We rent camera drones to film crews, surveyors and inspection teams, and our present machines spend too long on the repair bench.
We want a compact FPV quadcopter, flown through live video, that stands up to careless customers and is quick to mend.

1. We need 5,000 a year. It is a middle-priced product: cost matters, but not ahead of repair time.
2. It flies on 10 inch propellers with a 5 mm bore. Motors with four M3 screws on a 19 mm circle and boards on a 30.5 mm hole square must fit, as we stock both.
3. Power comes from our own two packs: 3 kg and 44.4 V nominal together, held by 20 mm straps, through one XT60 plug.
4. Without packs it weighs 1.5 kg.
5. It carries a fixed load of up to 2 kg on our carrier (four M3 screws on a 20 mm square), with 60 mm free below. Total thrust is then at least 1.5 times the take-off weight.
6. To fit our van shelves it is at most 820 mm long and 590 mm wide over the turning propellers, and 340 mm tall with its antenna.
7. It lands fully loaded at 0.5 m/s, with a factor of 2 on strength.
8. Our 19 mm camera can be set by hand from level to at least 35 degrees up.
9. Video is 5.8 GHz through an SMA antenna and control is 868 MHz. The control receiver sits at least 70 mm from anything that carries motor current.
10. It holds its place low over the ground without satellite signals.
11. The body's sides are bright, and a position light shows to the left.
12. It works in dry weather up to 40 °C, in dust and grass.
13. Arms and motors change with hand tools and no soldering. USB-C is reached without opening the body.
14. The maker is a plastics and sheet-routing shop. It doesn't work carbon fibre, and solders only at a separate bench, never on the assembly line.

# The design

**What the loads come to**

The worst take-off is aircraft, packs and load. I end up at about 1.66 + 3 + 2 = 6.66 kg, or 65 N. Each rotor gives 27 N at full thrust, at the end of an arm.

Landing is harder on the arms. At 0.5 m/s the energy is ½ × 6.66 × 0.5² = 0.83 J, and the arms are the springs. With the arm sized below, each yields at about 20 N/mm above its leg. Four legs then see 65 + √(65² + 2 × 78 × 833) = 431 N, or 108 N each.

**Keeping the blades off the packs**

The packs are too heavy to hang anywhere but near the centre, and the belly is wanted for the load. They go on the roof, at blade height, so the discs must stay clear of the body's plan.

A square X is the obvious layout. The body is 67 mm wide over the swell of its covers. With 12 mm between blade and body, the square is 2 × (33.4 + 12 + 254) = 599 mm wide, which breaks the 590 mm limit. Pushed in to 590 mm, it leaves only 41 mm each side of the centre line, which wide packs would fill.

I turn the arms to 30 degrees from the long axis, with the motors 278 mm from the centre. Left and right discs are then 24 mm apart and the width is 532 mm. At 45 mm off the centre line the discs begin only 155 mm ahead of or behind the centre. The price is length: 736 mm.

**Arms that come out singly**

One plate with four arms is the simplest frame, but a broken arm scraps all of it. I make four separate arms, each 274 mm long, and clamp them between a 3 mm bottom plate and a 2.5 mm deck. A key between their roots keeps them from turning. With the belly box off, which covers the inner screws, and the arm's own leg, wire cover and plug off, an arm draws out lengthwise after two screws.

With carbon ruled out, I take G10 glass-epoxy, a stiff, strong laminate that the shop can rout. The arm is 18 × 8 mm. At the outer screw hole, 14.8 mm of width is left, and landing gives 108 × 142 / (14.8 × 8² / 6) = 97 MPa. G10 bears about 340 MPa. Stiffness sets the thickness: at full thrust the free 219 mm bends by 27 × 219³ / (3 × 20,000 × 768) = 6 mm. A 6 mm plate would bend by 15 mm.

Arms, key and plates are all routed, so inside corners follow the cutter: 6 mm for the arms, 3 mm for the rest.

**A roof on two standoff lengths**

The front standoffs stand on the bottom plate and the rear ones on the deck, 10.5 mm higher. With stock lengths of 30 and 33 mm, the roof falls 3.6 degrees toward the nose. Its 3 mm plate therefore needs level spot faces for standoffs and screw heads, which costs a second machining step.

The side covers slide down over the standoffs and the roof shuts them in, so they have no screws of their own. They are lime ASA, which keeps its colour outdoors. Fourteen 6 mm vents a side feed the heat sinks under the speed controller.

**Rotors and current**

A direct drive has nothing to wear but bearings. A 300 KV motor gives 60 / (2π × 300) = 0.032 N m per ampere, so 16 A gives 0.51 N m. The three-blade 10 × 5 propeller asks for an estimated 0.47 N m at 11,700 rpm. I buy the 4014 motor wound and balanced; it is rated at 20 A.

Four rotors draw 64 A at full thrust. The XT60 bears 60 A continuously and 100 A for seconds, so full thrust is for seconds only. A careless pilot won't count them, so the flight controller does. It allows 2 s in all above 60 A, then lowers the common throttle to hold 60 A, and grants the 2 s again only after 10 s below 50 A. This rule has still to be programmed; the model shows only the current signal for it. Even at the motors' rated 4 × 20 = 80 A, bursts repeated as fast as this allows heat the plug like a steady √((2 × 80² + 10 × 50²) / 12) = 56 A. With 60 A held between them, the mean rises toward the 60 A that the plug bears, but not above it. A loaded hover is estimated at 31 A.

**The receiver's distance**

The inside of the body is 60 mm wide, so no place beside the boards is 70 mm from them. A boom on the left carries the receiver, with the position light in its outer end. The nearest motor wires run along the front left arm, 80 mm away.

A folding post under the boom stops the aircraft from rolling left onto it. The main legs stand 96 mm from the long axis and the post 163 mm. If the post takes as much as a main leg, the boom sees about 55 MPa at its outer screws. Glass-filled nylon, once moist, bears about 110 MPa.

**Legs, nose, belly and tail**

Four V legs in PA6-GF30 hold the arms 75 mm up. A moulding can't be 10 mm solid without sinks, so they are cored between ribs.

The camera hangs between two PA6 cheeks pressed onto the front standoffs. Rubber washers give the friction, and pegs stop the tilt at 0 and 40 degrees.

An optical-flow and range sensor looks down from a box under the centre. The load carrier bolts on 60 mm ahead of the centre, clear of the sensor. To balance 2 kg there, the packs slide aft by 2 × 60 / 3 = 40 mm.

What gets knocked is soft TPU: the shoes round the motor pads, the nose bumper and the tail mount. At 5,000 a year every plastic fitting earns an injection mould. Most need no slide or only one or two; the boom needs three.

**Wires without a soldering iron**

The speed controller comes from the bench with its motor and battery leads soldered on. Three 18 AWG wires run along each arm under a cover to a keyed MR30 plug. To change a motor, cut the ties at its plug, pull the plug and undo four screws from below. The battery lead snaps into the tail mount, which takes the pull.

The receiver's two aerials sit on the right arms, so their leads cross the body close to motor wires. Range has to be proved with the motors running. The leads' plugs don't pass the aerials' sockets, so they are crimped on after threading.

**Order of assembly**

1. Deck with its nuts and stack screws, key, arms, then the bottom plate with the boom already on it.
2. Standoffs, transmitter, arm shoes, motors and belly box.
3. Speed controller, then flight controller.
4. Motor plugs, wire covers, legs and ties; then the receiver and its lid.
5. Bumper, camera, tail mount and side covers; nine screws close the roof.
6. Antenna and propellers last.

**Check against the brief**

1. Volume: the processes suit 5,000 a year. Cost: not costed yet, to be worked out before release.
2. Propeller, motor and board interfaces: met, with a 5 mm shaft, four M3 on 19 mm and a 30.5 mm square.
3. XT60: met. Straps: the 23 mm slots take them, but the front pair lies too far forward for short packs. Whether the packs can slide 40 mm aft without touching the mast depends on their length: to be tested. The mast leaves 105 mm behind the centre, so centred packs may be 2 × (105 − 40) = 130 mm long; longer ones need the mast further aft. Slid aft, a 130 mm pack begins only 25 mm ahead of the centre and misses the front strap, 54 mm ahead, so another pair of slots has to be added nearer the centre. How long are your packs?
4. Mass: missed. Frame and fasteners 614 g, motors 600, propellers and nuts 83, legs 71, other mouldings 160 and electronics 130 make about 1.66 kg. Bought units and bare boards alone are 115 g of the electronics, so wires and board parts will add to this and have to be weighed. Glass laminate is the main cause. To lose at least 0.16 kg, the frame would have to be bought ready cut in thinner carbon fibre, which costs more and may screen the aerials; its thickness has to be worked out. Do you want that, or will 1.66 kg and a little more do?
5. Load: met, with 72 mm free below. Thrust: 108 / 65 = 1.65 by calculation, for 2 s. Held to 60 A, about 108 × (60 / 64)^⅔ = 103 N remain, or 1.58 times the weight. Both are to be tested, also on nearly empty packs; if thrust falls short there, flights have to end at a higher voltage.
6. Size: met, at 736 × 532 × 302 mm.
7. Landing: with all four legs down at once, the arm has a factor of 3.5. The deck is estimated at 110 MPa, a factor of 3. The boom has only about 2 and the plate under it hardly more, so this is to be tested. On two opposite legs, each takes (65 + √(65² + 2 × 39 × 833)) / 2 = 164 N: the arm keeps 2.3 and the deck 2.0, less the notch of their holes. With as much on its post the boom has only 1.3, so the boom, the plate under it and the deck have to be thicker, and the arms have to be tested in such a landing.
8. Tilt: met, 0 to 40 degrees.
9. Receiver distance: met, 80 mm. Both radio bands and the SMA antenna: met.
10. Holding place: to be tested.
11. Bright sides and left light: met.
12. Dust and grass: to be tested, as the vents are open; if dust harms the boards, they have to be coated. Heat: to be tested. In moving air at 40 °C the speed controller should reach 73 to 86 °C, but in still air it may pass 110 °C. If it fails in flight the aircraft drops, so the speed controller reports its temperature. At 90 °C, just above what moving air should give, the flight controller warns the pilot in the video picture. At 100 °C it lands by itself, slowing to 0.5 m/s near the ground, while the pilot can still steer. Neither the temperature sensor nor these steps are in the model yet. The speed controller's parts are rated for 125 °C, which leaves 25 °C for the way down. Whether that is enough is to be tested before release, and so is the current limit. If a loaded hover in still air at 40 °C sets off the landing, a fan has to be added, with its mass and the dust it draws in.
13. Repair without soldering, and USB-C through the left cover: met.
14. Shop limits: met, with the lock pin, its spring and the bare boards made outside.

Two more weak spots remain. With the give of its root, an arm end rises an estimated 9 mm at full thrust and the frame's first bending mode is near 19 Hz, so the flight controller must be tuned gently. If it still sways, the arms need more thickness. And the lens stands 11.5 mm ahead of the bumper, so a branch that comes in between the front arms meets the lens first: the bumper has to come at least 13 mm forward, as the lens's rim reaches 12.8 mm ahead of it when half tilted.

The lighter frame isn't in the model that follows: it waits for your answer. Nor are the thicker parts, the added strap slots and the longer bumper in it yet.

design.py (build123d, millimetres) builds the pieces and their assembly, and ends with product, the parts list, where each made piece names the folder of its shop programs. Its other words: bodies: what moves as one, the first standing still; joins: how the copies of a body hold; joints: a tree, each at 0 in the pose drawn; stops: copies that meet at the end of a range; springs: their two ends; cables: drawn only; order: each copy with the way it comes from, and how far; show: about six seconds of the product at work; carries: the load of its use; yearly: how many are made in a year; spec: the ratings, loads, sizes and flows of such a product; drives: what moves each axis; tools: tool points with their payload; balances: it walks, flies, swims or balances. Part 1 of 3:

FILE: design.py
"""FPV camera quadcopter, 10 inch class. The nose points to -x; the left side is -y."""
import math

from build123d import *


ARM_ANGLE, MOTOR_R = 30, 278
ARM_Z, ARM_T, ARM_W = 75, 8, 18
ARM_TOP = ARM_Z + ARM_T
ARM_ROOT, ARM_SCREWS = 26, (32, 50)  # along the arm from the aircraft's centre
PAD_R, NOSE_R, NOSE_AT, PAD_BLEND = 15, 6.5, 15.5, 10
MOTOR_PCD, SHAFT_CLEAR = 19, 8  # motor face: four M3 on a 19 circle
M3_CLEAR, M3_FREE, M2_CLEAR, CLINCH_HOLE, INSERT_HOLE, TAPPING_HOLE, LID_HOLE = 3.2, 3.5, 2.2, 4.2, 4, 1.8, 2.5
PLATE_T, BOTTOM_T, TOP_T, PLATE_W = 2.5, 3, 3, 59.4
BOTTOM_Z, DECK_TOP = ARM_Z - BOTTOM_T, ARM_TOP + PLATE_T
FLOOR_X, DECK_X, TOP_X = (-139, -40), (-52, 97), (-133, 95)  # the bottom plate runs on as the nose's floor, the deck as the tail's
DECK_WINDOWS = (((-8, 8), (-8, 8)), ((58, 67), (-21, -5)))  # the second bares the battery joints
PAYLOAD_X, PAYLOAD_PITCH, PAYLOAD_HOLE = -60, 20, 12  # four M3 nuts for a carrier, ahead of the belly module and out of its sight
KEY_L, KEY_W, KEY_PLAY = 62, 48, 0.1
EAR_END, EAR_W = 72, 20  # bottom plate under the arms
RAKE, TOP_Z = 3.6, 112.5  # top plate and side covers fall toward the nose; the plate's underside over the centre
SLOPE = math.tan(math.radians(RAKE))
STANDOFF_D, STANDOFF_L, STANDOFF_THREAD = 5, (30, 33), 8
STANDOFF_Y = ARM_SCREWS[1] * math.sin(math.radians(ARM_ANGLE))
STANDOFF_X = (-124, -76, ARM_SCREWS[1] * math.cos(math.radians(ARM_ANGLE)), 90.5)
STANDOFF_Z = (ARM_Z, ARM_Z, DECK_TOP, DECK_TOP)
SPOT_D, SPOT_DEEP = 7, 0.3  # level seats in the raked top plate, for the standoffs and their screws
TOP_HOLE_X, TOP_HOLE_D, STRAP_X, FORK_X, FORK_Y = 26, 24, (-54, 64), -126, (10, 20)
STACK = 30.5  # standard board stack
RELAY_X = -99  # spare 20 mm pattern for the relay radio

# Mouldings
DRAFT, CORE_DRAFT = 1, 0.6  # on walls, and on long cores

# Side covers; heights are from the raked lower edge
COVER_X, COVER_Z, COVER_H = (-119.5, 95.2), 82, 34.5
COVER_Y, COVER_T, COVER_BLEND = 30, 2, 0.5
SWELL = ((-68, 0), (-46, 1.4), (8, 1.4), (20, 0.3), (36, 1.4), (50, 0))
VENT_D, VENT_PITCH, VENTS = 6, (16, 11), ((-93, 15.5), (-32.5, 14.5), (66, 17.5))
USB_X, USB_WINDOW, USB_H = -4.5, (17, 9), 14  # passes a USB-C plug
PORT_X, PORT, PORT_H = -9, (17, 6.5), 29.5
PIN_HOLES, PIN_HOLE_D = ((-115, 31), (83, 22.5)), 2
FRONT_RELIEF = ((-82, -1), (-73, 11), (-62, 11), (-55.5, 4.7), (-33.5, 3.3), (-31, -1))  # its low step lies on the front arm
HOOD, HOOD_OUT = ((-64, 11.2), (-61.8, 11.2), (-55.3, 4.9), (-51, 4.9), (-60.5, 13.2), (-64, 13.2)), 5  # lip that flares out over the front relief
REAR_RELIEF = ((32, -1), (32, 8), (46, 8), (56, -1))
EYE_D, EYE_BORE, EYE_T, EYE_SLOT, EYE_GAP = 8.4, 5.4, 2.2, 0.8, 0.1  # eyes that slide over the standoffs
LOW_EYES = (92, 98)

# Arm fittings
DUCT_U, DUCT_WALL, DUCT_ROOM, DUCT_PLAY = (90, 234), 1.2, 2.5, 0.25
DUCT_W, DUCT_H = ARM_W + 2 * (DUCT_PLAY + DUCT_WALL), ARM_T + DUCT_ROOM + DUCT_WALL
DUCT_FOOT = DUCT_W / 2 + 0.2
GUARD_WALL, GUARD_FLOOR, GUARD_H, GUARD_FOOT, GUARD_PLAY = 2.2, 0.8, 10, 3.2, 0.2
GUARD_SCREW, GUARD_INSERT, GUARD_BORE = 17.5, 3, 3.8  # the soft boss is bored tighter than a hard one
GUARD_LOBES, GUARD_NOSE, GUARD_BACK = ((-0.5, 13.4, 10.6), (17.6, 7.4, 8.4)), (25.4, 13, 13), -9  # lobes: x, y, diameter; nose block: end, width, height
GUARD_EYE, GUARD_EYE_AT, GUARD_EYE_HOLE = 7.6, (6, 15.4), 3.4  # along the flank, and high
TIE_W, TIE_T, TIE_U, WIRE_TIE_U = 3.6, 1, (108, 136), (244, 254)
PHASE_D, PHASE_LANES = 2.2, (3.7, 5.9, 8.1)  # 18 AWG silicone wires, outboard of the arm's middle
COAX_D, COAX_LANE = 1.2, -6.5  # the aerial's lead lies inboard, under the wire cover
COAX_FLATS = 2.2
MR30_U, MR30, MR30_PITCH, MR30_SPLIT, MR30_GRIP = 240, (19, 11, 5), 3.5, 6, 6  # keyed MR30 plug and socket in the motor's leads
SPACER_D, SPACER_H = 5, 4  # carries the leg screw's clamp through the wire cover
AERIAL_U, AERIAL_H, AERIAL_D, AERIAL_L = 166.5, 8.8, 3.5, 47
AERIAL_KNEE, AERIAL_BEND, AERIAL_ROLL = 9, 22, 38  # bent at its root, and turned in its socket to droop outward
AERIAL_ROOT, AERIAL_SOCKET, AERIAL_GRIP, SOCKET_D = 0.5, 7, 0.5, 6.2  # its socket on the wire cover

# V legs, screwed and tied under the arms
LEG_U, LEG_T, LEG_TOP, LEG_FOOT, LIMB, SOLE, BAR_H = 192, 10, 63, 24, 10.5, 12, 4.2
LEG_SCREW, LEG_TIE = 11, 16.5
LEG_WALL, LEG_RIB, LEG_RIBS = 2, 1.4, (SOLE - 2.6, 30, 51)  # the inboard face is cored between ribs

# Side boom with the receiver, the position lamp and the fifth leg; y runs from the leg toward the body
BOOM_AT, BOOM_SKEW = (-52, -163), 6
BOOM_W, BOOM_WALL, SHOULDER_W, SHOULDER_Y, SHOULDER_TOP = 26, 1.8, 44, 91, 82.5
HEAD_W, HEAD_Y, HEAD_TOP, HEAD_R, HEAD_NOTCH, LID_T = 30.4, (-8.5, 25), 88, 3.4, (16, 3), 1.5
BOOM_SCREWS = [(x, y) for y in (58, 86) for x in (-7.8, 7.8)]
GUSSET = ((-13, 48), (13, 48), (24, 82), (46, 114), (76, 136), (-12, 140), (-19, 104), (-54, 88), (-24, 70))  # the bottom plate flares out under the boom
GUSSET_WINDOW = ((25, 100), (42, 123), (25, 123))
LID_SCREW, HOOD_Y, HOOD_R = (11.6, -4.9), 103, 7.8
RECEIVER, RECEIVER_AT = (25, 23, 10.8), (0, 11, 77)
POST_D, POST_PIVOT, POST_CORE, KNUCKLE_W, HINGE_PLAY, FOLD = 13.4, 53.5, 8.6, 16.6, 0.25, 90
NECK, CHEEK_R, FORK_SEAT, PIVOT_HOLE, BIND_HOLE = (26, 15), 7.8, 10, 3.3, 2
BARREL_D, BARREL_Z, BARREL_Y, BARREL_COLLAR = 16, 68.8, -14, (14, 73.5)
LAMP_D, LAMP_L, LAMP_SEAT = 12, 6, -7
LAMP_LOOP = (7, 62.2, 73)  # its leads' service loop in the neck: half width, lower and upper height
LOCK_PIN, LOCK_WAIST, LOCK_ARM, LOCK_TRAVEL = (3, 30), (2.5, 4.3), 6.3, 3.4  # a sprung cross pin drops into notches of the fork
SPRING_D, SPRING_WIRE, SPRING_COILS, SPRING_FREE, SPRING_L, SPRING_BORE = 4, 0.4, 12, 22, 15, 4.4
LOCK_SPRING_Z = POST_PIVOT - LOCK_ARM - LOCK_WAIST[0] / 2 - SPRING_L

# Belly module
POD, POD_Z, POD_WALL, POD_LID_T, POD_R = (57, 40, 25), 42, 1.8, 2, 3
POD_SCREWS, POD_GRIP, POD_LID_SCREW = ((-11, 0), (11, 0)), 3, (25, 9)
POD_FLANGE, POD_RELIEF = 8, 2.6  # behind the lid screws' bosses the corners are hollowed
BUSH_HOLE, BUSH_D, BUSH_BORE = 10, 9.5, 6.5  # the housing's spigot guards the sensor's lead in the bottom plate
SENSOR, SENSOR_EYES = (33, 25, 9), ((-9.5, 9), (9.5, 10))

# Nose
CAMERA_AT, CAMERA_W, CAMERA_L, LENS_D, LENS_REACH, TILT = (-131.5, 0, 94.5), 19, 13, 14, 18.5, 40  # 19 mm micro camera
CHEEK_D, CHEEK_T, CHEEK_BLEND, CHEEK_SEAT, CHEEK_WALL, SLEEVE_GRIP = 19, 9, 6, 2, 1.8, 0.08
WASHER_GAP, RUBBER_T = 0.8, 1  # the camera's screws squeeze their rubber washers by a fifth
STOP_PEG, STOP_AT = (2, 2.5), (-8.4, 10.7)  # pegs behind the camera end its tilt: the first's height, the second's distance aft
BUMPER_H, BUMPER_POST, BUMPER_X = 9.5, (-132, 23, 7.4, 12), (-138.5, -135.3)  # posts: x, y, diameter, height

# Tail
TAIL_AT, TAIL_RISE, TAIL_FACE = (103, 0, 114), 36, 29
TAIL_X, TAIL_Z, TAIL_R, TAIL_WALL, TAIL_SCREW_X = (95.5, 106.8), (103, 121.5), (7, 5.5, 2.5), 3, 88  # radii: in plan, above, below
LEAD_Y, LEAD, LEAD_L, PLUG = -8.3, (12, 7), 33, (17.5, 9, 19)  # XT60 plug in its sheath
LEAD_THROAT = 6  # the lead snaps into the tail mount from below
PLUG_PITCH, CORE_D, CUP_L = 7.2, 2.6, 5  # the cores end in its solder cups
SMA_Y, SMA_D, SMA_HOLE, SMA_AF, SMA_PITCH = 8.5, 6.35, 6.5, 8, 0.706  # SMA, 1/4-36 UNS
MAST_D, MAST_KNEE, MAST_LEAN, MAST_L = 5, 49, 25.5, 138
CAP_D, CAP_H, COLLAR_D, COLLAR_H = 24, 22, 12, 11

# Motor, bought wound and balanced
BELL_D, BELL_Z, RIM_Z, RIM_H, BELL_BORE = 46, 13, 30, 2, 40.6
STATOR_D, STATOR_H, STATOR_Z, STATOR_SLOTS, COIL = 40, 14, 14.5, 12, 1.6
FOOT_D, FOOT_H, NECK_D, NECK_Z = 26, 9, 18, 12
SCALLOP_R, SCALLOP_AT, MOTOR_THREAD = 7, 16.3, 7.5
SHAFT_D, SHAFT_Z, SHAFT_TOP, SHAFT_THREAD, COLLAR = 5, 3, 53, 11, (7, 2)  # M5
HUB_Z, SEAT_Z, SEAT_D = 30.6, 37, 18
GROOVES, GROOVE_W, GROOVE_H, GROOVE_FROM = 12, 1.5, 0.4, 4.5  # the seat's teeth bite into the propeller's hub
SPOKES, WINDOW_D, WINDOW_R, WINDOW_ARC = 6, 8, 16, 18

# Propeller, 10 x 5, three blades, plain 5 mm bore. Rows: radius, chord, thickness, blade angle, height of mid chord
PROP_D, PROP_HUB_D, PROP_HUB_H, BLADES, EDGE_T = 254, 20, 11.5, 3, 0.4
BLADE = ((8.5, 7, 3, 30, 3.6), (14, 7, 2.5, 32, 4), (22, 10.5, 2.2, 35, 5), (33, 17.5, 2, 34, 6.3), (46, 22, 1.9, 30, 7), (64, 21.5, 1.7, 22, 7.4),
         (84, 17.5, 1.4, 15, 7.3), (102, 13, 1.1, 12, 6.8), (116, 9.5, 0.9, 10.5, 6.2), (124, 7, 0.8, 10, 5.8), (PROP_D / 2, 4.5, 0.7, 9.5, 5.6))
PROP_PART_Z, PROP_CORES = 4, 7.5
NUT_FLANGE, NUT_FLANGE_T, NUT_DOME, NUT_H, NUT_CROWN, DOME_R = 16, 1.5, 14.2, 6.8, 7.4, 6
NUT_THREAD, NUT_SOCKET = 4.5, 5  # a hexagon key fits its crown

# Boards and units in the body
BOARD_T, BOARD_HOLE, GROMMET_D, GROMMET_H = 1.6, 4, 6.4, 3.3
CLINCH_H = 1.5
ESC_Z = DECK_TOP + CLINCH_H + GROMMET_H
FC_Z = ESC_Z + BOARD_T + 2 * GROMMET_H
ESC_X, ESC_W, ESC_NOTCH, ESC_SCREW = (-45.5, 66), 48, 8.4, (61.5, 0)  # a fifth screw holds the battery end
FC, BOARD_R = (58, 44), 2
PHASE_X, PHASE_Y, PHASE_HOLE = (22.6, 28.5, 34.4), 21.6, 1.6  # pads at the board's edge, on which the wires lie flat
BATTERY_PADS, BATTERY_HOLE = ((62, -8.5), (62, -16.5)), 3
SINK, SINK_AT, SINK_FINS = (18, 4.6, 4), (28.5, 10.6), 3  # one heat sink under each bridge, in the air that enters at the vents
FC_SOCKET_Y = {"receiver": -16, "flow": -7, "esc": 4.5, "camera": 15.5, "video": 6, "beeper": -6}
VTX_X, VTX, VTX_PITCH = 82, (28, 28, 11), 20
BEEPER, BEEPER_SCREW = (11, 26, 5.5), 10
VOLTS = 44.4  # twelve cells in series

UP = (Align.CENTER, Align.CENTER, Align.MIN)
DOWN = (Align.CENTER, Align.CENTER, Align.MAX)
ARM_WAYS = (180 + ARM_ANGLE, 180 - ARM_ANGLE, ARM_ANGLE, -ARM_ANGLE)  # front left, front right, rear right, rear left
BLADE_WAYS = (283, 290, 257, 268)
BOOM = Pos(*BOOM_AT) * Rot(0, 0, BOOM_SKEW)
TOP = Pos(0, 0, TOP_Z) * Rot(0, -RAKE, 0)
TAIL = Pos(*TAIL_AT) * Rot(0, 90 - TAIL_RISE, 0)


def polar(r, degrees):
    return r * math.cos(math.radians(degrees)), r * math.sin(math.radians(degrees))


def square(pitch, x=0):
    return [(x + i * pitch / 2, j * pitch / 2) for i in (-1, 1) for j in (-1, 1)]


def both(points):
    return [(x, side * y) for x, y in points for side in (-1, 1)]


def spot(place, x=0, y=0, z=0):
    return [round(v, 2) for v in (place * Pos(x, y, z)).position]


def span(x, y, radius=0):
    """A rectangle between two x and two y."""
    with BuildSketch() as s:
        with Locations((sum(x) / 2, sum(y) / 2)):
            Rectangle(x[1] - x[0], y[1] - y[0])
        if radius:
            fillet(s.vertices(), radius)
    return s.sketch


def outline(points, radius=0):
    """A closed figure through the points."""
    with BuildSketch() as s:
        with BuildLine():
            Polyline(*points, close=True)
        make_face()
        if radius:
            fillet(s.vertices(), radius)
    return s.sketch


def turned(points):
    """The half section (r, z) of a round piece."""
    return Plane.XZ * outline(points)


def disc(d, x=0, y=0):
    with BuildSketch() as s:
        with Locations((x, y)):
            Circle(d / 2)
    return s.sketch


def level(z, sketch):
    return Plane.XY.offset(z) * sketch


def drafted(sketch, start, end, edge=0, lean=DRAFT):
    """A prism from the height start to end, which narrows by its draft on the way; edge rounds its far end."""
    with BuildPart() as p:
        extrude(sketch, abs(end - start), dir=(0, 0, 1))
        draft(p.faces().filter_by(Axis.Z, reverse=True), Plane.XY, lean)
        if edge:
            fillet(p.edges().group_by(Axis.Z)[-1], edge)
        if end < start:
            mirror(about=Plane.XY, mode=Mode.REPLACE)
    return Pos(0, 0, start) * p.part


def under_top(x):
    """The height of the top plate's underside."""
    return TOP_Z + x * SLOPE


MOTOR_HOLES = [polar(MOTOR_PCD / 2, 45 + 90 * k) for k in range(4)]
INNER_SCREWS, OUTER_SCREWS = ([polar(u, way) for way in ARM_WAYS] for u in ARM_SCREWS)
STANDOFFS = both((x, STANDOFF_Y) for x in STANDOFF_X)
STANDOFF_FEET = [(x, side * STANDOFF_Y, z) for x, z in zip(STANDOFF_X, STANDOFF_Z) for side in (-1, 1)]  # the third pair stands on the rear arms' outer screws
STANDOFF_TOPS = [(x, y, z + STANDOFF_L[k // 2 % 2]) for k, (x, y, z) in enumerate(STANDOFF_FEET)]
TOP_SEATS = [(x, y, under_top(x) + TOP_T - SPOT_DEEP) for x, y in [*STANDOFFS, (TAIL_SCREW_X, 0)]]
ARM_NUTS = INNER_SCREWS + OUTER_SCREWS[:2]
DECK_NUTS = [*ARM_NUTS, *square(STACK), ESC_SCREW]
BOTTOM_NUTS = [*POD_SCREWS, *square(PAYLOAD_PITCH, PAYLOAD_X)]
LEG_SCREWS = [(LEG_U + side * LEG_SCREW, 0) for side in (-1, 1)]
ARM_HOLES = [*((u, 0) for u in ARM_SCREWS), *LEG_SCREWS, (MOTOR_R + GUARD_SCREW, 0), *((MOTOR_R + x, y) for x, y in MOTOR_HOLES)]
TONGUE_SCREWS = [tuple(spot(BOOM, x, y)[:2]) for x, y in BOOM_SCREWS]
FLANK = math.degrees(math.acos((PAD_R - NOSE_R) / NOSE_AT))


# ---- Frame

def motor_pad(grow=0):
    """The drop-shaped end of an arm, about the motor's axis."""
    (x0, y0), (x1, y1) = polar(PAD_R + grow, FLANK), polar(NOSE_R + grow, FLANK)
    with BuildSketch() as s:
        with BuildLine():
            ThreePointArc((x0, y0), (-PAD_R - grow, 0), (x0, -y0))
            Line((x0, -y0), (NOSE_AT + x1, -y1))
            ThreePointArc((NOSE_AT + x1, -y1), (NOSE_AT + NOSE_R + grow, 0), (NOSE_AT + x1, y1))
            Line((NOSE_AT + x1, y1), (x0, y0))
        make_face()
    return s.sketch


def arm_outline():
    with BuildSketch() as s:
        add(span((ARM_ROOT, MOTOR_R), (-ARM_W / 2, ARM_W / 2)))
        with Locations((MOTOR_R, 0)):
            add(motor_pad())
        fillet(s.vertices().filter_by_position(Axis.X, MOTOR_R - PAD_R + 1, MOTOR_R - 1), PAD_BLEND)
        fillet(s.vertices().group_by(Axis.X)[0], 2.5)
    return s.sketch


def make_arm():
    """z = 0 at its underside."""
    with BuildPart() as p:
        extrude(arm_outline(), ARM_T)
        with Locations((MOTOR_R, 0)):
            Hole(SHAFT_CLEAR / 2)
        with Locations(*ARM_HOLES):
            Hole(M3_CLEAR / 2)
    return p.part


def make_root_key():
    """Fills the centre between the plates and keeps the arm roots from turning"""
    with BuildPart() as p:
        with BuildSketch() as s:
            Rectangle(KEY_L, KEY_W)
            for way in ARM_WAYS:
                add(span((ARM_ROOT - KEY_PLAY, KEY_L), (-ARM_W / 2 - KEY_PLAY, ARM_W / 2 + KEY_PLAY)), rotation=way, mode=Mode.SUBTRACT)
            corners = s.vertices().sort_by_distance((0, 0, 0))
            fillet(corners[:8], 2)
            fillet(s.vertices().sort_by_distance((0, 0, 0))[-8:], 0.5)
            SlotCenterToCenter(2 * POD_SCREWS[1][0], 14, mode=Mode.SUBTRACT)
            with Locations(*square(STACK)):
                Circle(3.3, mode=Mode.SUBTRACT)
        extrude(amount=ARM_T)
    return p.part


def make_bottom_plate():
    """Clamps the arms from below, and runs on under the nose and the side boom."""
    with BuildPart() as p:
        with BuildSketch() as s:
            Rectangle(KEY_L + 22, KEY_W + 4)
            for way in ARM_WAYS:
                add(span((0, EAR_END), (-EAR_W / 2, EAR_W / 2)), rotation=way)
            add(outline([tuple(spot(BOOM, x, y)[:2]) for x, y in GUSSET]))
            add(span(FLOOR_X, (-PLATE_W / 2, PLATE_W / 2)))
            corners = s.vertices().sort_by(Axis.X)
            fillet(corners[2:], 2)
            fillet(s.vertices().group_by(Axis.X)[0], 8)
            add(outline([tuple(spot(BOOM, x, y)[:2]) for x, y in GUSSET_WINDOW], 2), mode=Mode.SUBTRACT)
            with Locations(*INNER_SCREWS, *OUTER_SCREWS, *TONGUE_SCREWS, *STANDOFFS[:4], *square(STACK)):  # the last four let a key reach the stack screws
                Circle(M3_CLEAR / 2, mode=Mode.SUBTRACT)
            with Locations(*BOTTOM_NUTS):
                Circle(CLINCH_HOLE / 2, mode=Mode.SUBTRACT)
            with Locations(*square(VTX_PITCH, RELAY_X)):
                Circle(M2_CLEAR / 2, mode=Mode.SUBTRACT)
            with Locations((PAYLOAD_X, 0), (RELAY_X, 0)):
                Circle(PAYLOAD_HOLE / 2, mode=Mode.SUBTRACT)
            Circle(BUSH_HOLE / 2, mode=Mode.SUBTRACT)
        extrude(amount=BOTTOM_T)
    return p.part


def make_deck_plate():
    """Clamps the arms from above and carries the boards."""
    with BuildPart() as p:
        with BuildSketch():
            add(span(DECK_X, (-PLATE_W / 2, PLATE_W / 2), 5))
            with Locations(*STANDOFFS[4:]):
                Circle(M3_CLEAR / 2, mode=Mode.SUBTRACT)
            with Locations(*DECK_NUTS):
                Circle(CLINCH_HOLE / 2, mode=Mode.SUBTRACT)
            with Locations(*square(VTX_PITCH, VTX_X)):
                Circle(M2_CLEAR / 2, mode=Mode.SUBTRACT)
            with Locations((VTX_X, 0)):
                Circle(9, mode=Mode.SUBTRACT)
            for window in DECK_WINDOWS:
                add(span(*window, 2), mode=Mode.SUBTRACT)
        extrude(amount=PLATE_T)
    return p.part


def top_blank():
    """The top plate as it is routed."""
    with BuildPart() as p:
        with BuildSketch() as s:
            add(span(TOP_X, (-PLATE_W / 2, PLATE_W / 2)))
            add(outline([(TOP_X[0], -FORK_Y[1]), (FORK_X, -FORK_Y[0]), (FORK_X, FORK_Y[0]), (TOP_X[0], FORK_Y[1])]), mode=Mode.SUBTRACT)
            fillet(s.vertices(), 3)
            with Locations(*[tuple(spot(TOP.inverse(), x, y, under_top(x) + TOP_T / 2)[:2]) for x, y, _ in TOP_SEATS], *both([(PORT_X, BEEPER_SCREW)])):
                Circle(M3_FREE / 2, mode=Mode.SUBTRACT)
            with Locations((TOP_HOLE_X, 0)):
                Circle(TOP_HOLE_D / 2, mode=Mode.SUBTRACT)
            with Locations(*both((x, 20) for x in STRAP_X)):  # for 20 mm battery straps
                SlotOverall(23, 3, mode=Mode.SUBTRACT)
        extrude(amount=TOP_T)
    return p.part


def make_top_plate():
    with BuildPart() as p:
        add(top_blank())
        for seats, align in ((TOP_SEATS, UP), (STANDOFF_TOPS, DOWN)):
            with Locations(*[TOP.inverse() * Pos(*seat) for seat in seats]):
                Cylinder(SPOT_D / 2, 1, align=align, mode=Mode.SUBTRACT)
    return p.part


# ---- Covers and fittings of the body

def raked(x, height):
    """A point of a side cover, as x and z."""
    return x, COVER_Z + height + x * SLOPE


def cover_plan(y0, y1, ends=COVER_X):
    """The cover's wall from above, with its swell over the boards."""
    with BuildSketch() as s:
        with BuildLine():
            for y in (y0, y1):
                points = [(ends[0], y), *((x, y + out) for x, out in SWELL), (ends[1], y)]
                for a, b in zip(points, points[1:]):
                    Line(a, b) if a[1] == b[1] else Spline(a, b, tangents=((1, 0), (1, 0)))
            for x in ends:
                Line((x, y0), (x, y1))
        make_face()
    return s.sketch


def high_eye(x):
    """The middle of an eye that lies close under the top plate."""
    return under_top(x - EYE_D / 2) - EYE_GAP - EYE_T / 2


def eye_bores():
    """The round bore locates a cover; the slots take the scatter of its length."""
    with BuildSketch() as s:
        add(disc(EYE_BORE, STANDOFF_X[1], STANDOFF_Y))
        with Locations(*[(x, STANDOFF_Y) for x in STANDOFF_X[2:]]):
            SlotOverall(EYE_BORE + EYE_SLOT, EYE_BORE)
    return s.sketch


def cover_eye():
    """About its standoff; it thins toward its tip."""
    r, root, lean = EYE_D / 2, COVER_Y + COVER_T - 0.4 - STANDOFF_Y, math.tan(math.radians(DRAFT))
    thin = EYE_T / 2 - lean * (root + r)
    with BuildPart() as p:
        with BuildSketch():
            with BuildLine():
                Polyline((-r, 0), (-r - lean * root, root), (r + lean * root, root), (r, 0))
                ThreePointArc((r, 0), (0, -r), (-r, 0))
            make_face()
        extrude(amount=EYE_T, both=True)
        extrude(Plane.YZ * outline([(root, -EYE_T / 2), (root, EYE_T / 2), (-r - 1, thin), (-r - 1, -thin)]), EYE_D, both=True, mode=Mode.INTERSECT)
    return p.part


def make_right_cover():
    """Lime side cover with its vents, USB window, sound port and wire reliefs."""
    face, (_, front, middle, rear) = COVER_Y + COVER_T, STANDOFF_X
    with BuildPart() as p:
        extrude(cover_plan(COVER_Y, face), 2 * COVER_Z, dir=(0, 0, 1))
        with BuildSketch(Plane.XZ) as side:
            add(outline([raked(COVER_X[0], 0), raked(COVER_X[1], 0), raked(COVER_X[1], COVER_H), raked(COVER_X[0], COVER_H)], 2.5))
            for relief in (FRONT_RELIEF, REAR_RELIEF):
                add(outline([raked(*corner) for corner in relief]), mode=Mode.SUBTRACT)
            fillet([v for v in side.vertices() if 7 < v.Y - raked(v.X, 0)[1] < 12], 2.5)
            vents = [raked(x + i * VENT_PITCH[0] / 2, z + j * VENT_PITCH[1] / 2) for x, z in VENTS for i, j in ((-1, -1), (-1, 1), (0, 0), (1, -1), (1, 1))]
            with Locations(*vents[1:]):  # the front cluster has four
                Circle(VENT_D / 2, mode=Mode.SUBTRACT)
            with Locations(*[raked(*hole) for hole in PIN_HOLES]):
                Circle(PIN_HOLE_D / 2, mode=Mode.SUBTRACT)
            for at, size in (((USB_X, USB_H), USB_WINDOW), ((PORT_X, PORT_H), PORT)):
                with Locations(raked(*at)):
                    RectangleRounded(*size, 1, rotation=RAKE, mode=Mode.SUBTRACT)
        extrude(amount=-2 * face, mode=Mode.INTERSECT)
        skin = [f for f in p.faces() if f.normal_at().Y > 0.9]
        fillet([e for f in skin for e in f.edges() if sum(e in other.edges() for other in skin) == 1], COVER_BLEND)
        add(Rot(90, 0, 0) * drafted(outline([raked(*corner) for corner in HOOD]), COVER_BLEND - face, -face - HOOD_OUT))
        with Locations(*[(x, STANDOFF_Y, z) for x, z in ((front, high_eye(front)), (front, LOW_EYES[0]), (middle, LOW_EYES[1]), (rear, high_eye(rear)))]):
            add(cover_eye())
        extrude(eye_bores(), 2 * COVER_Z, dir=(0, 0, 1), mode=Mode.SUBTRACT)
    return p.part


def make_left_cover():
    with BuildPart() as p:
        add(make_right_cover())
        mirror(about=Plane.XZ, mode=Mode.REPLACE)
    return p.part


def bumper_cores():
    """Hollow the posts from below"""
    x, y, d, height = BUMPER_POST
    return [drafted(disc(d / 2, x, side * y), 0, height - 2.5) for side in (-1, 1)]


def make_nose_bumper():
    """A bowed bar with a round post at each end, slipped over the front standoffs; z = 0 on the floor."""
    (x, y, d, height), (front, back) = BUMPER_POST, BUMPER_X
    with BuildPart() as p:
        with BuildSketch() as s:
            add(span((front, STANDOFF_X[0]), (-y - 2.5, y + 2.5)))
            fillet(s.vertices().group_by(Axis.X)[0], 10)
            add(span((back, STANDOFF_X[0]), (2 - y, y - 2)), mode=Mode.SUBTRACT)
            fillet([v for v in s.vertices() if abs(v.X - back) < 0.01], 6)
        extrude(amount=BUMPER_H, taper=DRAFT)
        for side in (-1, 1):
            add(drafted(disc(EYE_D + 0.4, STANDOFF_X[0], side * STANDOFF_Y), 0, BUMPER_H + 0.5))
            add(drafted(disc(d, x, side * y), 0, height, 2))
        add(bumper_cores(), mode=Mode.SUBTRACT)
        with Locations(*STANDOFFS[:2]):
            Hole(EYE_BORE / 2)
    return p.part


CHEEK_POST = (STANDOFF_X[0] - CAMERA_AT[0], STANDOFF_Y - CAMERA_W / 2)


def cheek_room():
    """The hollows in a cheek's inner face, round the screw's boss and under the sleeve."""
    x, out = CHEEK_POST
    with BuildPart() as p:
        add(drafted(disc(CHEEK_D - 2 * CHEEK_WALL), 0, CHEEK_T - CHEEK_WALL, CHEEK_BLEND - CHEEK_WALL))
        add(drafted(span((x - 2.4, x + 2), (2.3 - CHEEK_D / 2, CHEEK_D / 2 - 2.3), 1), 0, out - EYE_D / 2))
        add(drafted(disc(9), CHEEK_T, 0), mode=Mode.SUBTRACT)
    return p.part


def sleeve_cores():
    """The sleeve's bore: it leads in from both ends, and grips the standoff in its middle."""
    r, ends = (STANDOFF_D - SLEEVE_GRIP) / 2, CHEEK_D / 2
    with BuildPart() as p:
        revolve(turned([(0, 0), (r, 0), (r, ends - 0.8), (r + 0.3, ends - 0.2), (r + 0.3, 3 * ends), (0, 3 * ends)]), Axis.Z)
    return [Pos(CHEEK_POST[0], 0, CHEEK_POST[1]) * Rot(side * 90, 0, 0) * p.part for side in (-1, 1)]


def make_camera_cheek():
    """A dome on the camera's left, with a sleeve on the front standoff. y runs up, and z out from the camera."""
    (x, out), (low, aft), behind = CHEEK_POST, STOP_AT, (CAMERA_L + STOP_PEG[0]) / 2
    cos, sin = polar(1, TILT)
    with BuildPart() as p:
        add(drafted(span((x - EYE_D / 2 - 0.3, x + EYE_D / 2 + 0.3), (-CHEEK_D / 2, CHEEK_D / 2)), 0, out + EYE_D / 2, lean=CORE_DRAFT))
        fillet(p.edges().group_by(Axis.Z)[-1].filter_by(Axis.Y), EYE_D / 2 - 0.1)
        add(drafted(disc(CHEEK_D - 0.2), 0, CHEEK_T, CHEEK_BLEND))
        add(cheek_room(), mode=Mode.SUBTRACT)
        add(drafted(disc(5.6), CHEEK_T, CHEEK_SEAT), mode=Mode.SUBTRACT)
        Hole(M2_CLEAR / 2)
        add(sleeve_cores(), mode=Mode.SUBTRACT)
        with Locations((behind, low), (aft, (aft * cos - behind) / sin)):
            Cylinder(STOP_PEG[0] / 2, STOP_PEG[1], align=DOWN)
    return p.part


def make_mirrored_camera_cheek():
    with BuildPart() as p:
        add(make_camera_cheek())
        mirror(about=Plane.XZ, mode=Mode.REPLACE)
    return p.part


TAIL_PARTING, TAIL_STEP = TAIL_Z[0] + TAIL_R[2] + 0.5, high_eye(STANDOFF_X[3]) - EYE_T / 2


def tail_facet(out, width):
    """What lies beyond the sloping face that the lead and the mast leave."""
    with BuildPart() as p:
        add(drafted(span((TAIL_X[0] - 10, TAIL_X[1] + 10), (-width / 2, width / 2)), TAIL_Z[1] + 1, TAIL_Z[0] - 1))
        split(bisect_by=Plane(TAIL).offset(out), keep=Keep.TOP)
    return p.part


def tail_room():
    back, half = TAIL_X[1] - TAIL_WALL, STANDOFF_Y + EYE_D / 2
    with BuildPart() as p:
        for x, y in (((TAIL_X[0] - 20, back - 0.2), STANDOFF_Y - EYE_D / 2), ((TAIL_X[0] - 0.8, back), half - TAIL_WALL)):
            add(drafted(span(x, (-y, y), TAIL_R[0] - TAIL_WALL), TAIL_Z[0] - 1, TAIL_Z[1] - TAIL_WALL, TAIL_R[1] - TAIL_WALL))
        add(tail_facet(-TAIL_WALL, TAIL_FACE + 5), mode=Mode.SUBTRACT)
        with Locations(TAIL * Pos(0, LEAD_Y, -TAIL_WALL)):  # way in for the lead's inner ring
            Box(2 * LEAD[0], LEAD[1] + 2, TAIL_WALL + 2, align=(Align.MIN, Align.CENTER, Align.MAX))
    return p.part


def lead_slot():
    """The lead's seat in the sloping face, with its throat."""
    with BuildPart() as p:
        with BuildSketch(Plane(TAIL)):
            with Locations((0, LEAD_Y)):
                SlotOverall(*LEAD)
                Rectangle(LEAD[0] + 2, LEAD_THROAT, align=(Align.MIN, Align.CENTER))
        extrude(amount=-TAIL_WALL)
    return p.part


def tail_moulding():
    """A rounded block, open below, that carries the SMA socket and grips the battery lead. It slides over the rear standoffs and hangs on a screw."""
    half = STANDOFF_Y + EYE_D / 2 + 0.2
    with BuildSketch() as plan:
        add(span((STANDOFF_X[3] - EYE_D / 2 - 1, TAIL_X[1]), (-half, half)))
        fillet(plan.vertices().group_by(Axis.X)[-1], TAIL_R[0])
        fillet(plan.vertices().group_by(Axis.X)[0], TAIL_R[1] + 0.5)
    with BuildSketch() as lug:
        add(disc(8, TAIL_SCREW_X))
        add(span((TAIL_SCREW_X, TAIL_X[0] + 4.5), (-1.5, 1.5)))
    with BuildPart() as boss:
        add(drafted(lug.sketch, TAIL_STEP, TAIL_STEP - 4))
        add(drafted(lug.sketch, TAIL_STEP, TAIL_Z[1]))
        split(bisect_by=Plane(TOP), keep=Keep.BOTTOM)
        with Locations((TAIL_SCREW_X, 0)):
            Hole(INSERT_HOLE / 2, 2 * TAIL_Z[1])
    with BuildPart() as p:
        add(drafted(plan.sketch, TAIL_PARTING, TAIL_Z[1], TAIL_R[1]))
        add(drafted(plan.sketch, TAIL_PARTING, TAIL_Z[0], TAIL_R[2]))
        add(tail_room(), mode=Mode.SUBTRACT)
        add(drafted(span((0, TAIL_X[0]), (-2 * half, 2 * half)), TAIL_Z[1] + 1, TAIL_STEP), mode=Mode.SUBTRACT)
        add(boss.part)
        add(tail_facet(0, TAIL_FACE), mode=Mode.SUBTRACT)
        add(lead_slot(), mode=Mode.SUBTRACT)
        for x, y in STANDOFFS[6:]:
            extrude(disc(EYE_BORE, x, y), TAIL_Z[1], mode=Mode.SUBTRACT)
    return p.part


def make_tail_mount():
    with BuildPart() as p:
        add(tail_moulding())
        with Locations(TAIL * Pos(0, SMA_Y)):
            Hole(SMA_HOLE / 2, TAIL_WALL)
    return p.part


POD_MOUTH = Pos(0, POD_LID_T - POD[1] / 2, POD[2] / 2) * Rot(90, 0, 0)  # z runs out of the mouth
POD_CORNERS = [(i * POD_LID_SCREW[0], j * POD_LID_SCREW[1]) for i in (-1, 1) for j in (-1, 1)]
SENSOR_Y = POD_LID_T - POD[1] / 2 + 0.2 + SENSOR[1] / 2


def pod_corner(x, y, radius):
    """All that lies beyond a lid screw's boss, toward its corner."""
    (x0, x1), (y0, y1) = (sorted((v - math.copysign(radius, v), 2 * v)) for v in (x, y))
    return span((x0, x1), (y0, y1), radius)


def pod_room():
    """The inside, with two rails whose lips hold the sensor down"""
    (length, width, height), rail = POD, SENSOR[0] / 2 + 0.5
    floor, lip = POD_WALL - height / 2, POD_WALL + SENSOR[2] + 0.7 - height / 2
    with BuildSketch() as s:
        add(span((POD_WALL - length / 2, length / 2 - POD_WALL), (floor, -floor)))
        for x, y in POD_CORNERS:
            add(pod_corner(x, y, POD_RELIEF + POD_WALL), mode=Mode.SUBTRACT)
        for side in (-1, 1):
            add(outline([(side * x, y) for x, y in ((rail, floor), (rail + 1.1, floor), (rail + 1.1, lip + 1.1), (rail - 2.5, lip + 1.1), (rail - 2.5, lip), (rail, lip))]), mode=Mode.SUBTRACT)
    return POD_MOUTH * drafted(s.sketch, 0, POD_LID_T + POD_WALL - width, lean=CORE_DRAFT)


def pod_windows():
    """The sensor's windows, through which a key reaches the screws' seats"""
    with BuildPart() as p:
        for (x, d), (screw, _) in zip(SENSOR_EYES, POD_SCREWS):
            add(drafted(disc(d + 2.5, x), -1, POD_WALL + 1))
            add(drafted(disc(7.2, screw), -1, BOTTOM_Z - POD_Z - POD_GRIP, lean=CORE_DRAFT))
    return p.part


def make_belly_housing():
    """Box for the downward sensor, open to the left; z = 0 at its underside."""
    (length, width, height), neck = POD, BOTTOM_Z - POD_Z
    back = POD_LID_T - width
    with BuildPart() as p:
        add(POD_MOUTH * drafted(span((-length / 2, length / 2), (-height / 2, height / 2), POD_R), 0, back, 1.5, CORE_DRAFT))
        for x, y in POD_CORNERS:
            add(POD_MOUTH * drafted(pod_corner(x, y, POD_RELIEF), back, -POD_FLANGE, lean=CORE_DRAFT), mode=Mode.SUBTRACT)
            extrude(POD_MOUTH * disc(TAPPING_HOLE, x, y), -7, mode=Mode.SUBTRACT)
        for x, y in POD_SCREWS:
            add(drafted(disc(10.6, x, y), height - 1, neck))
        add(drafted(disc(BUSH_D), height - 1, neck + BOTTOM_T + 1))
        add(pod_room(), mode=Mode.SUBTRACT)
        add(POD_MOUTH * drafted(span((-0.8, 0.8), (1 - height / 2, 6 - height / 2)), back + 1, -SENSOR[1] - 0.4, lean=CORE_DRAFT))  # the sensor's back stop
        add(pod_windows(), mode=Mode.SUBTRACT)
        with Locations(*[(x, y, neck) for x, y in POD_SCREWS]):
            Hole(M3_FREE / 2, POD_GRIP)
        add(drafted(disc(BUSH_BORE), neck + BOTTOM_T + 1, height - 3), mode=Mode.SUBTRACT)
    return p.part


def make_belly_lid():
    with BuildPart() as p:
        add(drafted(span((-POD[0] / 2, POD[0] / 2), (-POD[2] / 2, POD[2] / 2), POD_R), 0, POD_LID_T, 0.8))
        with Locations((0, 0, POD_LID_T)):
            Cone(8, 7.8, 1, align=UP)
            Cone(6.3, 6.5, 1, align=UP, mode=Mode.SUBTRACT)
        with Locations(*POD_CORNERS):
            Hole(LID_HOLE / 2)
        add(drafted(span((-12, 12), (POD[2] / 2 - POD_WALL - 1.5, POD[2] / 2 - POD_WALL - 0.2)), 0, -1.5))  # locating lip
    return p.part


# ---- Arm fittings and legs

def aerial_place(outboard):
    """On a wire cover's inboard wall, with z out of the socket."""
    return Pos(AERIAL_U - LEG_U, -outboard * DUCT_W / 2, AERIAL_H) * Rot(outboard * 90, 0, 0)


def duct_room():
    """The inside of a wire cover, with the rib that parts the phase wires from the aerial's lead"""
    half = DUCT_FOOT - DUCT_WALL
    with BuildPart() as p:
        add(drafted(span((DUCT_U[0] - LEG_U - 5, DUCT_U[1] - LEG_U + 5), (-half, half)), 0, DUCT_H - DUCT_WALL))
        add(drafted(span((DUCT_U[0] - LEG_U + 6, -LEG_SCREW - SPACER_D), (-0.5, 0.5)), DUCT_H, ARM_T), mode=Mode.SUBTRACT)
    return p.part


def aerial_bore():
    r = (AERIAL_D - AERIAL_GRIP) / 2
    with BuildPart() as p:
        revolve(turned([(0, -1.5), (r, -1.5), (r, AERIAL_SOCKET - 0.6), (AERIAL_D / 2 + 0.1, AERIAL_SOCKET), (0, AERIAL_SOCKET)]), Axis.Z)
        with Locations(*[(0, side * (COAX_FLATS + AERIAL_D) / 2, AERIAL_ROOT) for side in (-1, 1)]):
            Box(AERIAL_D, AERIAL_D, AERIAL_SOCKET, align=DOWN, mode=Mode.SUBTRACT)
    return p.part


def make_wire_cover():
    """Channel over the phase wires, with a socket for an aerial on its inboard wall; x = 0 above the leg, z = 0 at the arm's underside."""
    with BuildPart() as p:
        add(drafted(span((DUCT_U[0] - LEG_U, DUCT_U[1] - LEG_U), (-DUCT_FOOT, DUCT_FOOT)), 0, DUCT_H))
        chamfer(p.edges().filter_by(Axis.X).group_by(Axis.Z)[-1], 0.6)
        add(aerial_place(1) * drafted(disc(SOCKET_D), -1, AERIAL_SOCKET, 0.4, 2))
        add(duct_room(), mode=Mode.SUBTRACT)
        add(aerial_place(1) * aerial_bore(), mode=Mode.SUBTRACT)
        with GridLocations(2 * LEG_SCREW, 1, 2, 1):
            Hole(SPACER_D / 2 + 0.2)
    return p.part


def make_mirrored_wire_cover():
    with BuildPart() as p:
        add(make_wire_cover())
        mirror(about=Plane.XZ, mode=Mode.REPLACE)
    return p.part


GUARD_FLANK = Plane(polar(PAD_R + GUARD_PLAY, -FLANK), x_dir=(*polar(1, 90 - FLANK), 0), z_dir=(*polar(1, -FLANK), 0))  # x runs toward the nose, y up and z out of the wall


def guard_eyes():
    """One bore through both eyes."""
    x, _, z = GUARD_FLANK.from_local_coords((*GUARD_EYE_AT, GUARD_WALL / 2))
    return Plane.XZ * Pos(x, z) * Solid.make_cylinder(GUARD_EYE_HOLE / 2, 4 * PAD_R, Plane.XY.offset(-PAD_R))


def make_tip_guard():
    """Lobed shoe round the motor pad: a nose block, an eye on each flank, and a foot under each lobe. A screw holds it; the motor screws pass it freely."""
    (end, width, height), (eye, eye_z), r = GUARD_NOSE, GUARD_EYE_AT, GUARD_EYE / 2
    top, outside = eye_z + r + 1, motor_pad(GUARD_WALL + GUARD_PLAY + 0.1)
    with BuildSketch() as ear:
        with BuildLine():
            first, last = ((eye + x, eye_z + z) for x, z in (polar(r, 178), polar(r, 48)))
            Polyline(last, (eye + 9.4, height - 1), (eye + 9.6, GUARD_H - 2), (first[0] - 0.3, GUARD_H - 2), first)
            RadiusArc(first, last, r)
        make_face()
    with BuildPart() as ears:
        extrude(GUARD_FLANK.offset(-1) * ear.sketch, GUARD_WALL + 2)
        mirror(about=Plane.XZ)
        add(drafted(motor_pad(GUARD_WALL + GUARD_PLAY - 0.4), GUARD_H - 3, top), mode=Mode.INTERSECT)
    with BuildPart() as p:
        add(drafted(outside, -GUARD_FLOOR, GUARD_H, 0.4))
        add(drafted(span((-2 * PAD_R, GUARD_BACK), (-2 * PAD_R, 2 * PAD_R)), top, 0), mode=Mode.SUBTRACT)
        add(ears.part)
        add(drafted(span((NOSE_AT, end), (-width / 2, width / 2), 2.5), -GUARD_FLOOR, height, 1.2))
        for (x, y, d), lobe_h in zip(GUARD_LOBES, (GUARD_H + 0.4, height - 0.5)):
            for side in (-1, 1):
                add(drafted(disc(d, x, side * y), -GUARD_FLOOR, lobe_h, 1.8))
                add(drafted(disc(d, x, side * y), -GUARD_FLOOR, -GUARD_FOOT, 2))
        add(drafted(disc(7.4, GUARD_SCREW), -GUARD_FLOOR, -GUARD_INSERT, 0.8))
        add(drafted(motor_pad(GUARD_PLAY + top * math.tan(math.radians(DRAFT))), top, 0), mode=Mode.SUBTRACT)
        add(guard_eyes(), mode=Mode.SUBTRACT)
        with Locations(*MOTOR_HOLES):
            Hole(3.1, GUARD_FOOT)
        with Locations((GUARD_SCREW, 0)):
            Hole(GUARD_BORE / 2, GUARD_INSERT)
        Hole(SHAFT_CLEAR / 2, GUARD_FLOOR)
    return p.part


def vee(z0, z1, inset=0):
    """The V between two heights, seen from the side."""
    a, b = (LEG_FOOT / 2 + (LEG_TOP - LEG_FOOT) / 2 * z / ARM_Z - inset for z in (z0, z1))
    return outline([(-a, z0), (a, z0), (b, z1), (-b, z1)])

def leg_pockets():
    """What the core hollows, from the inboard face."""
    with BuildSketch() as s:
        add(vee(LEG_WALL + 0.2, ARM_Z - LEG_WALL, LEG_WALL + 0.2))
        add(vee(SOLE - LEG_WALL, ARM_Z, LIMB - LEG_WALL - 0.1), mode=Mode.SUBTRACT)
        with Locations(*[(0, z) for z in LEG_RIBS]):
            Rectangle(LEG_TOP, LEG_RIB, mode=Mode.SUBTRACT)
        fillet(s.vertices(), 0.8)
    return [Rot(90, 0, 0) * drafted(face, LEG_T / 2, LEG_WALL - LEG_T / 2) for face in s.faces()]


def make_leg():
    """A plain V with a thin bar across its top, which takes two inserts and the ties. y runs outboard."""
    with BuildSketch() as outer:
        add(vee(0, ARM_Z + 2))
        fillet(outer.vertices().group_by(Axis.Y)[0], 4)
    with BuildSketch() as window:
        add(vee(SOLE, ARM_Z - BAR_H, LIMB))
        fillet(window.vertices().group_by(Axis.Y)[0], 3)
        fillet(window.vertices().group_by(Axis.Y)[-1], 0.8)
    with BuildPart() as half:
        add(drafted(outer.sketch, 0, LEG_T / 2))
        add(drafted(window.sketch, LEG_T / 2, 0), mode=Mode.SUBTRACT)
        chamfer(half.edges().group_by(Axis.Z)[-1], 0.6)
    with BuildPart() as p:
        add(Rot(90, 0, 0) * half.part)
        mirror(about=Plane.XZ)
        split(bisect_by=Plane.XY.offset(ARM_Z), keep=Keep.BOTTOM)
        add(leg_pockets(), mode=Mode.SUBTRACT)
        with Locations(*[(side * LEG_SCREW, 0, ARM_Z) for side in (-1, 1)]):
            Hole(INSERT_HOLE / 2, BAR_H + 1)
    return p.part


# ---- Side boom

FORK_TOP, FORK_GAP = POST_PIVOT + POST_D / 2 + HINGE_PLAY, KNUCKLE_W / 2 + HINGE_PLAY
PIVOT = Pos(0, 0, POST_PIVOT) * Rot(0, 90, 0)  # z runs along the pivot


def head_outline():
    """Two round corner posts, and a recess between them."""
    with BuildSketch() as s:
        add(span((-HEAD_W / 2, HEAD_W / 2), HEAD_Y))
        add(span((-HEAD_NOTCH[0] / 2, HEAD_NOTCH[0] / 2), (HEAD_Y[0], HEAD_Y[0] + HEAD_NOTCH[1])), mode=Mode.SUBTRACT)
        fillet([v for v in s.vertices() if abs(v.X) > HEAD_W / 2 - 0.01], HEAD_R)
        fillet([v for v in s.vertices().group_by(Axis.Y)[0] if abs(v.X) < HEAD_NOTCH[0] / 2 + 0.01], 2.4)
    return s.sketch


def boom_body(wall):
    """Beam, shoulder and the cowl over the leads, or with wall the room in them. The shoulder follows the side of the front arm."""
    edge = [BOOM.inverse() * Rot(0, 0, ARM_WAYS[0]) * Pos(u, DUCT_FOOT + 0.5 + wall) for u in (0, MOTOR_R)]
    (x0, y0), (x1, y1) = (spot(place)[:2] for place in edge)
    half, beam = SHOULDER_W / 2 - wall, BOOM_W / 2 - wall
    shoulder = outline([(-half, SHOULDER_Y + wall), (half, SHOULDER_Y + wall), *((x, y0 + (y1 - y0) * (x - x0) / (x1 - x0)) for x in (half, -half))], 5.5 - wall)
    profile = [(0, ARM_Z), (HOOD_Y, ARM_Z), (HOOD_Y, SHOULDER_TOP + 0.3 - wall), (HEAD_Y[1], HEAD_TOP + 1 - wall), (0, HEAD_TOP + 1 - wall)]
    with BuildPart() as p:
        add(drafted(span((-beam, beam), (HEAD_Y[1] - 1 + wall, HOOD_Y - 1)), ARM_Z, HEAD_TOP + 2))
        extrude(Plane.YZ * outline(profile), BOOM_W, both=True, mode=Mode.INTERSECT)
        if not wall:
            fillet([e for e in p.edges() if e.length > SHOULDER_Y / 2 and e.center().Z > SHOULDER_TOP], 1.5)
        add(drafted(shoulder, ARM_Z, SHOULDER_TOP - wall, 4 - wall))
        add(drafted(disc(2 * (HOOD_R - wall), 0, HOOD_Y), ARM_Z, SHOULDER_TOP + HOOD_R + 0.5 - wall, HOOD_R - 1 - wall))
    return p.part


def boom_room():
    """What is hollowed from below: the way for the leads, the neck and the fork"""
    with BuildPart() as p:
        add(boom_body(BOOM_WALL))
        for x, y in BOOM_SCREWS:
            add(drafted(disc(8, x, y), HEAD_TOP, ARM_Z), mode=Mode.SUBTRACT)
            extrude(level(ARM_Z, disc(INSERT_HOLE, x, y)), 4.5)
            add(drafted(disc(M3_FREE, x, y), ARM_Z, SHOULDER_TOP - 2 + (HOOD_Y - y) / 14))
        add(drafted(span((-5, 5), (HEAD_Y[1] - 4, HEAD_Y[1] + 3), 1), ARM_Z, HEAD_TOP - 4))
        add(drafted(span((0.3 - FORK_GAP, FORK_GAP - 0.3), (-4.6, 4.6), 1), FORK_TOP - 1, ARM_Z))
    return p.part


def fork_gap():
    return drafted(span((-FORK_GAP - 0.2, FORK_GAP + 0.2), (-NECK[1], NECK[1])), FORK_TOP - 19, FORK_TOP, lean=CORE_DRAFT)


def fork_holes():
    """The pivot with the seats of its screw and nut, and the notches of the lock pin with the leg down and folded"""
    with BuildPart() as p:
        Cylinder(PIVOT_HOLE / 2, HEAD_W + 2)
        add(drafted(disc(6.4), HEAD_W / 2 + 1, FORK_SEAT))
        add(drafted(Compound(hexagon(5.9, 0, 1).faces().sort_by(Axis.Z)[:1]), -HEAD_W / 2 - 1, -FORK_SEAT))
        with BuildSketch() as notches:
            with PolarLocations(LOCK_ARM + LOCK_TRAVEL / 2, 2, 0, FOLD, endpoint=True):
                SlotCenterToCenter(LOCK_TRAVEL, LOCK_PIN[0] + 0.45)
        for face in notches.faces():
            for side in (-1, 1):
                add(drafted(face, side * (HEAD_W / 2 + 1), side * (FORK_GAP - 1), lean=CORE_DRAFT))
    return PIVOT * p.part


BARREL = Pos(0, 0, BARREL_Z) * Rot(90, 0, 0)  # z runs out of the barrel


def barrel_bore():
    with BuildPart() as p:
        revolve(turned([(0, 3), (4, 3), (4, -LAMP_SEAT), (LAMP_D / 2 + 0.02, -LAMP_SEAT), (LAMP_D / 2 + 0.1, -BARREL_Y - 0.4), (LAMP_D / 2 + 0.5, -BARREL_Y), (0, -BARREL_Y)]), Axis.Z)
    return BARREL * p.part


def make_side_boom():
    """A channel, open below. Its head holds the receiver, its barrel the position lamp, and its two round cheeks the side leg."""
    pocket = RECEIVER[0] / 2 + 0.4, RECEIVER[1] / 2 + 0.4
    with BuildPart() as p:
        add(boom_body(0))
        add(drafted(span((-HOOD_R - 1, HOOD_R + 1), (HOOD_Y + 1, HOOD_Y + 2 * HOOD_R)), HEAD_TOP + 5, SHOULDER_TOP), mode=Mode.SUBTRACT)  # the cowl's mouth
        add(drafted(span((-HEAD_W, HEAD_W), (0, HEAD_Y[1] + 0.3)), HEAD_TOP + 2, HEAD_TOP), mode=Mode.SUBTRACT)
        add(drafted(head_outline(), ARM_Z, HEAD_TOP))
        add(drafted(span((-NECK[0] / 2, NECK[0] / 2), (-NECK[1] / 2, NECK[1] / 2), 4), ARM_Z, POST_PIVOT))
        for side in (-1, 1):
            add(PIVOT * drafted(disc(2 * CHEEK_R), side * (FORK_GAP - 0.5), side * HEAD_W / 2, 3))
        add(BARREL * drafted(disc(BARREL_D), NECK[1] / 2 - 2.5, -BARREL_Y, 1))
        add(BARREL * drafted(disc(BARREL_COLLAR[0], 0, BARREL_COLLAR[1] - BARREL_Z), NECK[1] / 2 - 2.5, -HEAD_Y[0], 1))
        for cut in (fork_gap(), boom_room(), fork_holes(), barrel_bore()):
            add(cut, mode=Mode.SUBTRACT)
        add(drafted(span((-pocket[0], pocket[0]), (RECEIVER_AT[1] - pocket[1], RECEIVER_AT[1] + pocket[1]), 1), HEAD_TOP, RECEIVER_AT[2]), mode=Mode.SUBTRACT)
        add(drafted(span((-7.5, 7.5), (HEAD_Y[0] + HEAD_NOTCH[1] + BOOM_WALL, 2), 1), HEAD_TOP, RECEIVER_AT[2]), mode=Mode.SUBTRACT)
        with Locations((0, 2, RECEIVER_AT[2])):  # for the lamp's lead
            Hole(2, RECEIVER_AT[2] - ARM_Z)
        for side in (-1, 1):
            add(drafted(disc(TAPPING_HOLE + 0.06, side * LID_SCREW[0], LID_SCREW[1]), HEAD_TOP, RECEIVER_AT[2], lean=CORE_DRAFT), mode=Mode.SUBTRACT)
    return p.part


def make_receiver_lid():
    with BuildPart() as p:
        add(drafted(span((0.2 - HEAD_W / 2, HEAD_W / 2 - 0.2), (HEAD_Y[0] + 0.2, HEAD_Y[1] - 0.2), HEAD_R - 0.2), 0, LID_T, 0.7))
        with Locations(*[(side * LID_SCREW[0], LID_SCREW[1]) for side in (-1, 1)]):
            Hole(LID_HOLE / 2)
        with Locations((0, 4)):
            Hole(BIND_HOLE / 2)  # over the receiver's lamp
    return p.part


def post_cores():
    """The hollow of the foot and the bore of the lock pin's spring"""
    return drafted(disc(POST_CORE), -1, LOCK_SPRING_Z - 2), drafted(disc(SPRING_BORE + 0.5), FORK_TOP, LOCK_SPRING_Z, lean=CORE_DRAFT)


def make_side_leg():
    """A round post. Its knuckle is round on the side that swings over, and square on the side that stops."""
    r, across = POST_D / 2, Plane.YZ.location
    with BuildSketch() as knuckle:
        add(span((-r, r), (POST_PIVOT - 4.5, POST_PIVOT + r)))
        fillet(knuckle.vertices().group_by(Axis.Y)[-1].sort_by(Axis.X)[-1], r)
        fillet(knuckle.vertices().group_by(Axis.Y)[0], 1.5)
    with BuildSketch() as pocket:
        SlotArc(Edge.make_circle(4.1, Plane((0, POST_PIVOT)), start_angle=-15, end_angle=195), 1.7)
    with BuildSketch() as slot:  # for the lock pin
        with Locations((0, POST_PIVOT - LOCK_ARM - LOCK_TRAVEL / 2)):
            SlotOverall(LOCK_PIN[0] + LOCK_TRAVEL, LOCK_PIN[0] + 0.25, rotation=90)
    with BuildPart() as p:
        Cylinder(r - 0.1, POST_PIVOT - 2, align=UP)
        fillet(p.edges().group_by(Axis.Z)[0], 2)
        for side in (-1, 1):
            add(across * drafted(knuckle.sketch, 0, side * KNUCKLE_W / 2, lean=CORE_DRAFT))
        for side in (-1, 1):
            add(across * drafted(pocket.sketch, side * KNUCKLE_W / 2, side * 3.6), mode=Mode.SUBTRACT)
        extrude(across * slot.sketch, KNUCKLE_W, both=True, mode=Mode.SUBTRACT)
        with Locations(PIVOT):
            Cylinder(PIVOT_HOLE / 2, KNUCKLE_W, mode=Mode.SUBTRACT)
        for core in post_cores():
            add(core, mode=Mode.SUBTRACT)
    return p.part


def make_lock_pin():
    """Finger and thumb draw it down by its ends; the spring sits in its waist and keeps it in the leg"""
    with BuildPart() as p:
        Cylinder(LOCK_PIN[0] / 2, LOCK_PIN[1])
        chamfer(p.edges().filter_by(GeomType.CIRCLE), 0.3)
        revolve(Plane.XZ * span((LOCK_WAIST[0] / 2, LOCK_PIN[0]), (-LOCK_WAIST[1] / 2, LOCK_WAIST[1] / 2)), Axis.Z, mode=Mode.SUBTRACT)
    return p.part


def make_latch_spring():
    """22 free, 15 fitted: it presses with 2.8 N, and 4 N with the lock pin drawn down"""
    return ring(SPRING_D - 2 * SPRING_WIRE, SPRING_D, SPRING_L)


# ---- Propeller

def blade_point(row, along, lift):
    """A point of a blade section: along runs from -0.5 at the trailing edge to 0.5 at the leading edge."""
    radius, chord, _, angle, height = row
    y, z = polar(chord * along, angle)
    return Vector(radius, y, height + z + lift)


def blade_section(row):
    """Flat below and cambered above, with a land at each edge."""
    edge, crown = EDGE_T / 2, row[2] - EDGE_T
    back = [blade_point(row, along, edge + crown * share) for along, share in ((-0.5, 0), (-0.2, 0.62), (0.15, 1), (0.38, 0.7), (0.5, 0))]
    face = [back[-1], blade_point(row, 0.5, -edge), blade_point(row, -0.5, -edge), back[0]]
    return Face(Wire([Edge.make_spline(back, parameters=[0, 0.3, 0.62, 0.85, 1]), *(Edge.make_line(a, b) for a, b in zip(face, face[1:]))]))


def make_propeller_ccw():
    lean, hub, bore = math.tan(math.radians(DRAFT)), PROP_HUB_D / 2, SHAFT_D / 2 + 0.05
    with BuildPart() as blade:
        loft([blade_section(row) for row in BLADE])
    with BuildPart() as p:
        revolve(turned([(0, 0), (hub - lean * PROP_PART_Z, 0), (hub, PROP_PART_Z), (hub - lean * (PROP_HUB_H - PROP_PART_Z), PROP_HUB_H), (0, PROP_HUB_H)]), Axis.Z)
        with PolarLocations(0, BLADES):
            add(blade.part)
        Cylinder(bore, PROP_HUB_H, align=UP, mode=Mode.SUBTRACT)
        with BuildSketch():  # cored from below
            with PolarLocations(7, 6, start_angle=30):
                Circle(1.4)
        extrude(amount=PROP_CORES, taper=DRAFT, mode=Mode.SUBTRACT)
    return p.part


def make_propeller_cw():
    with BuildPart() as p:
        add(make_propeller_ccw())
        mirror(about=Plane.XZ, mode=Mode.REPLACE)
    return p.part
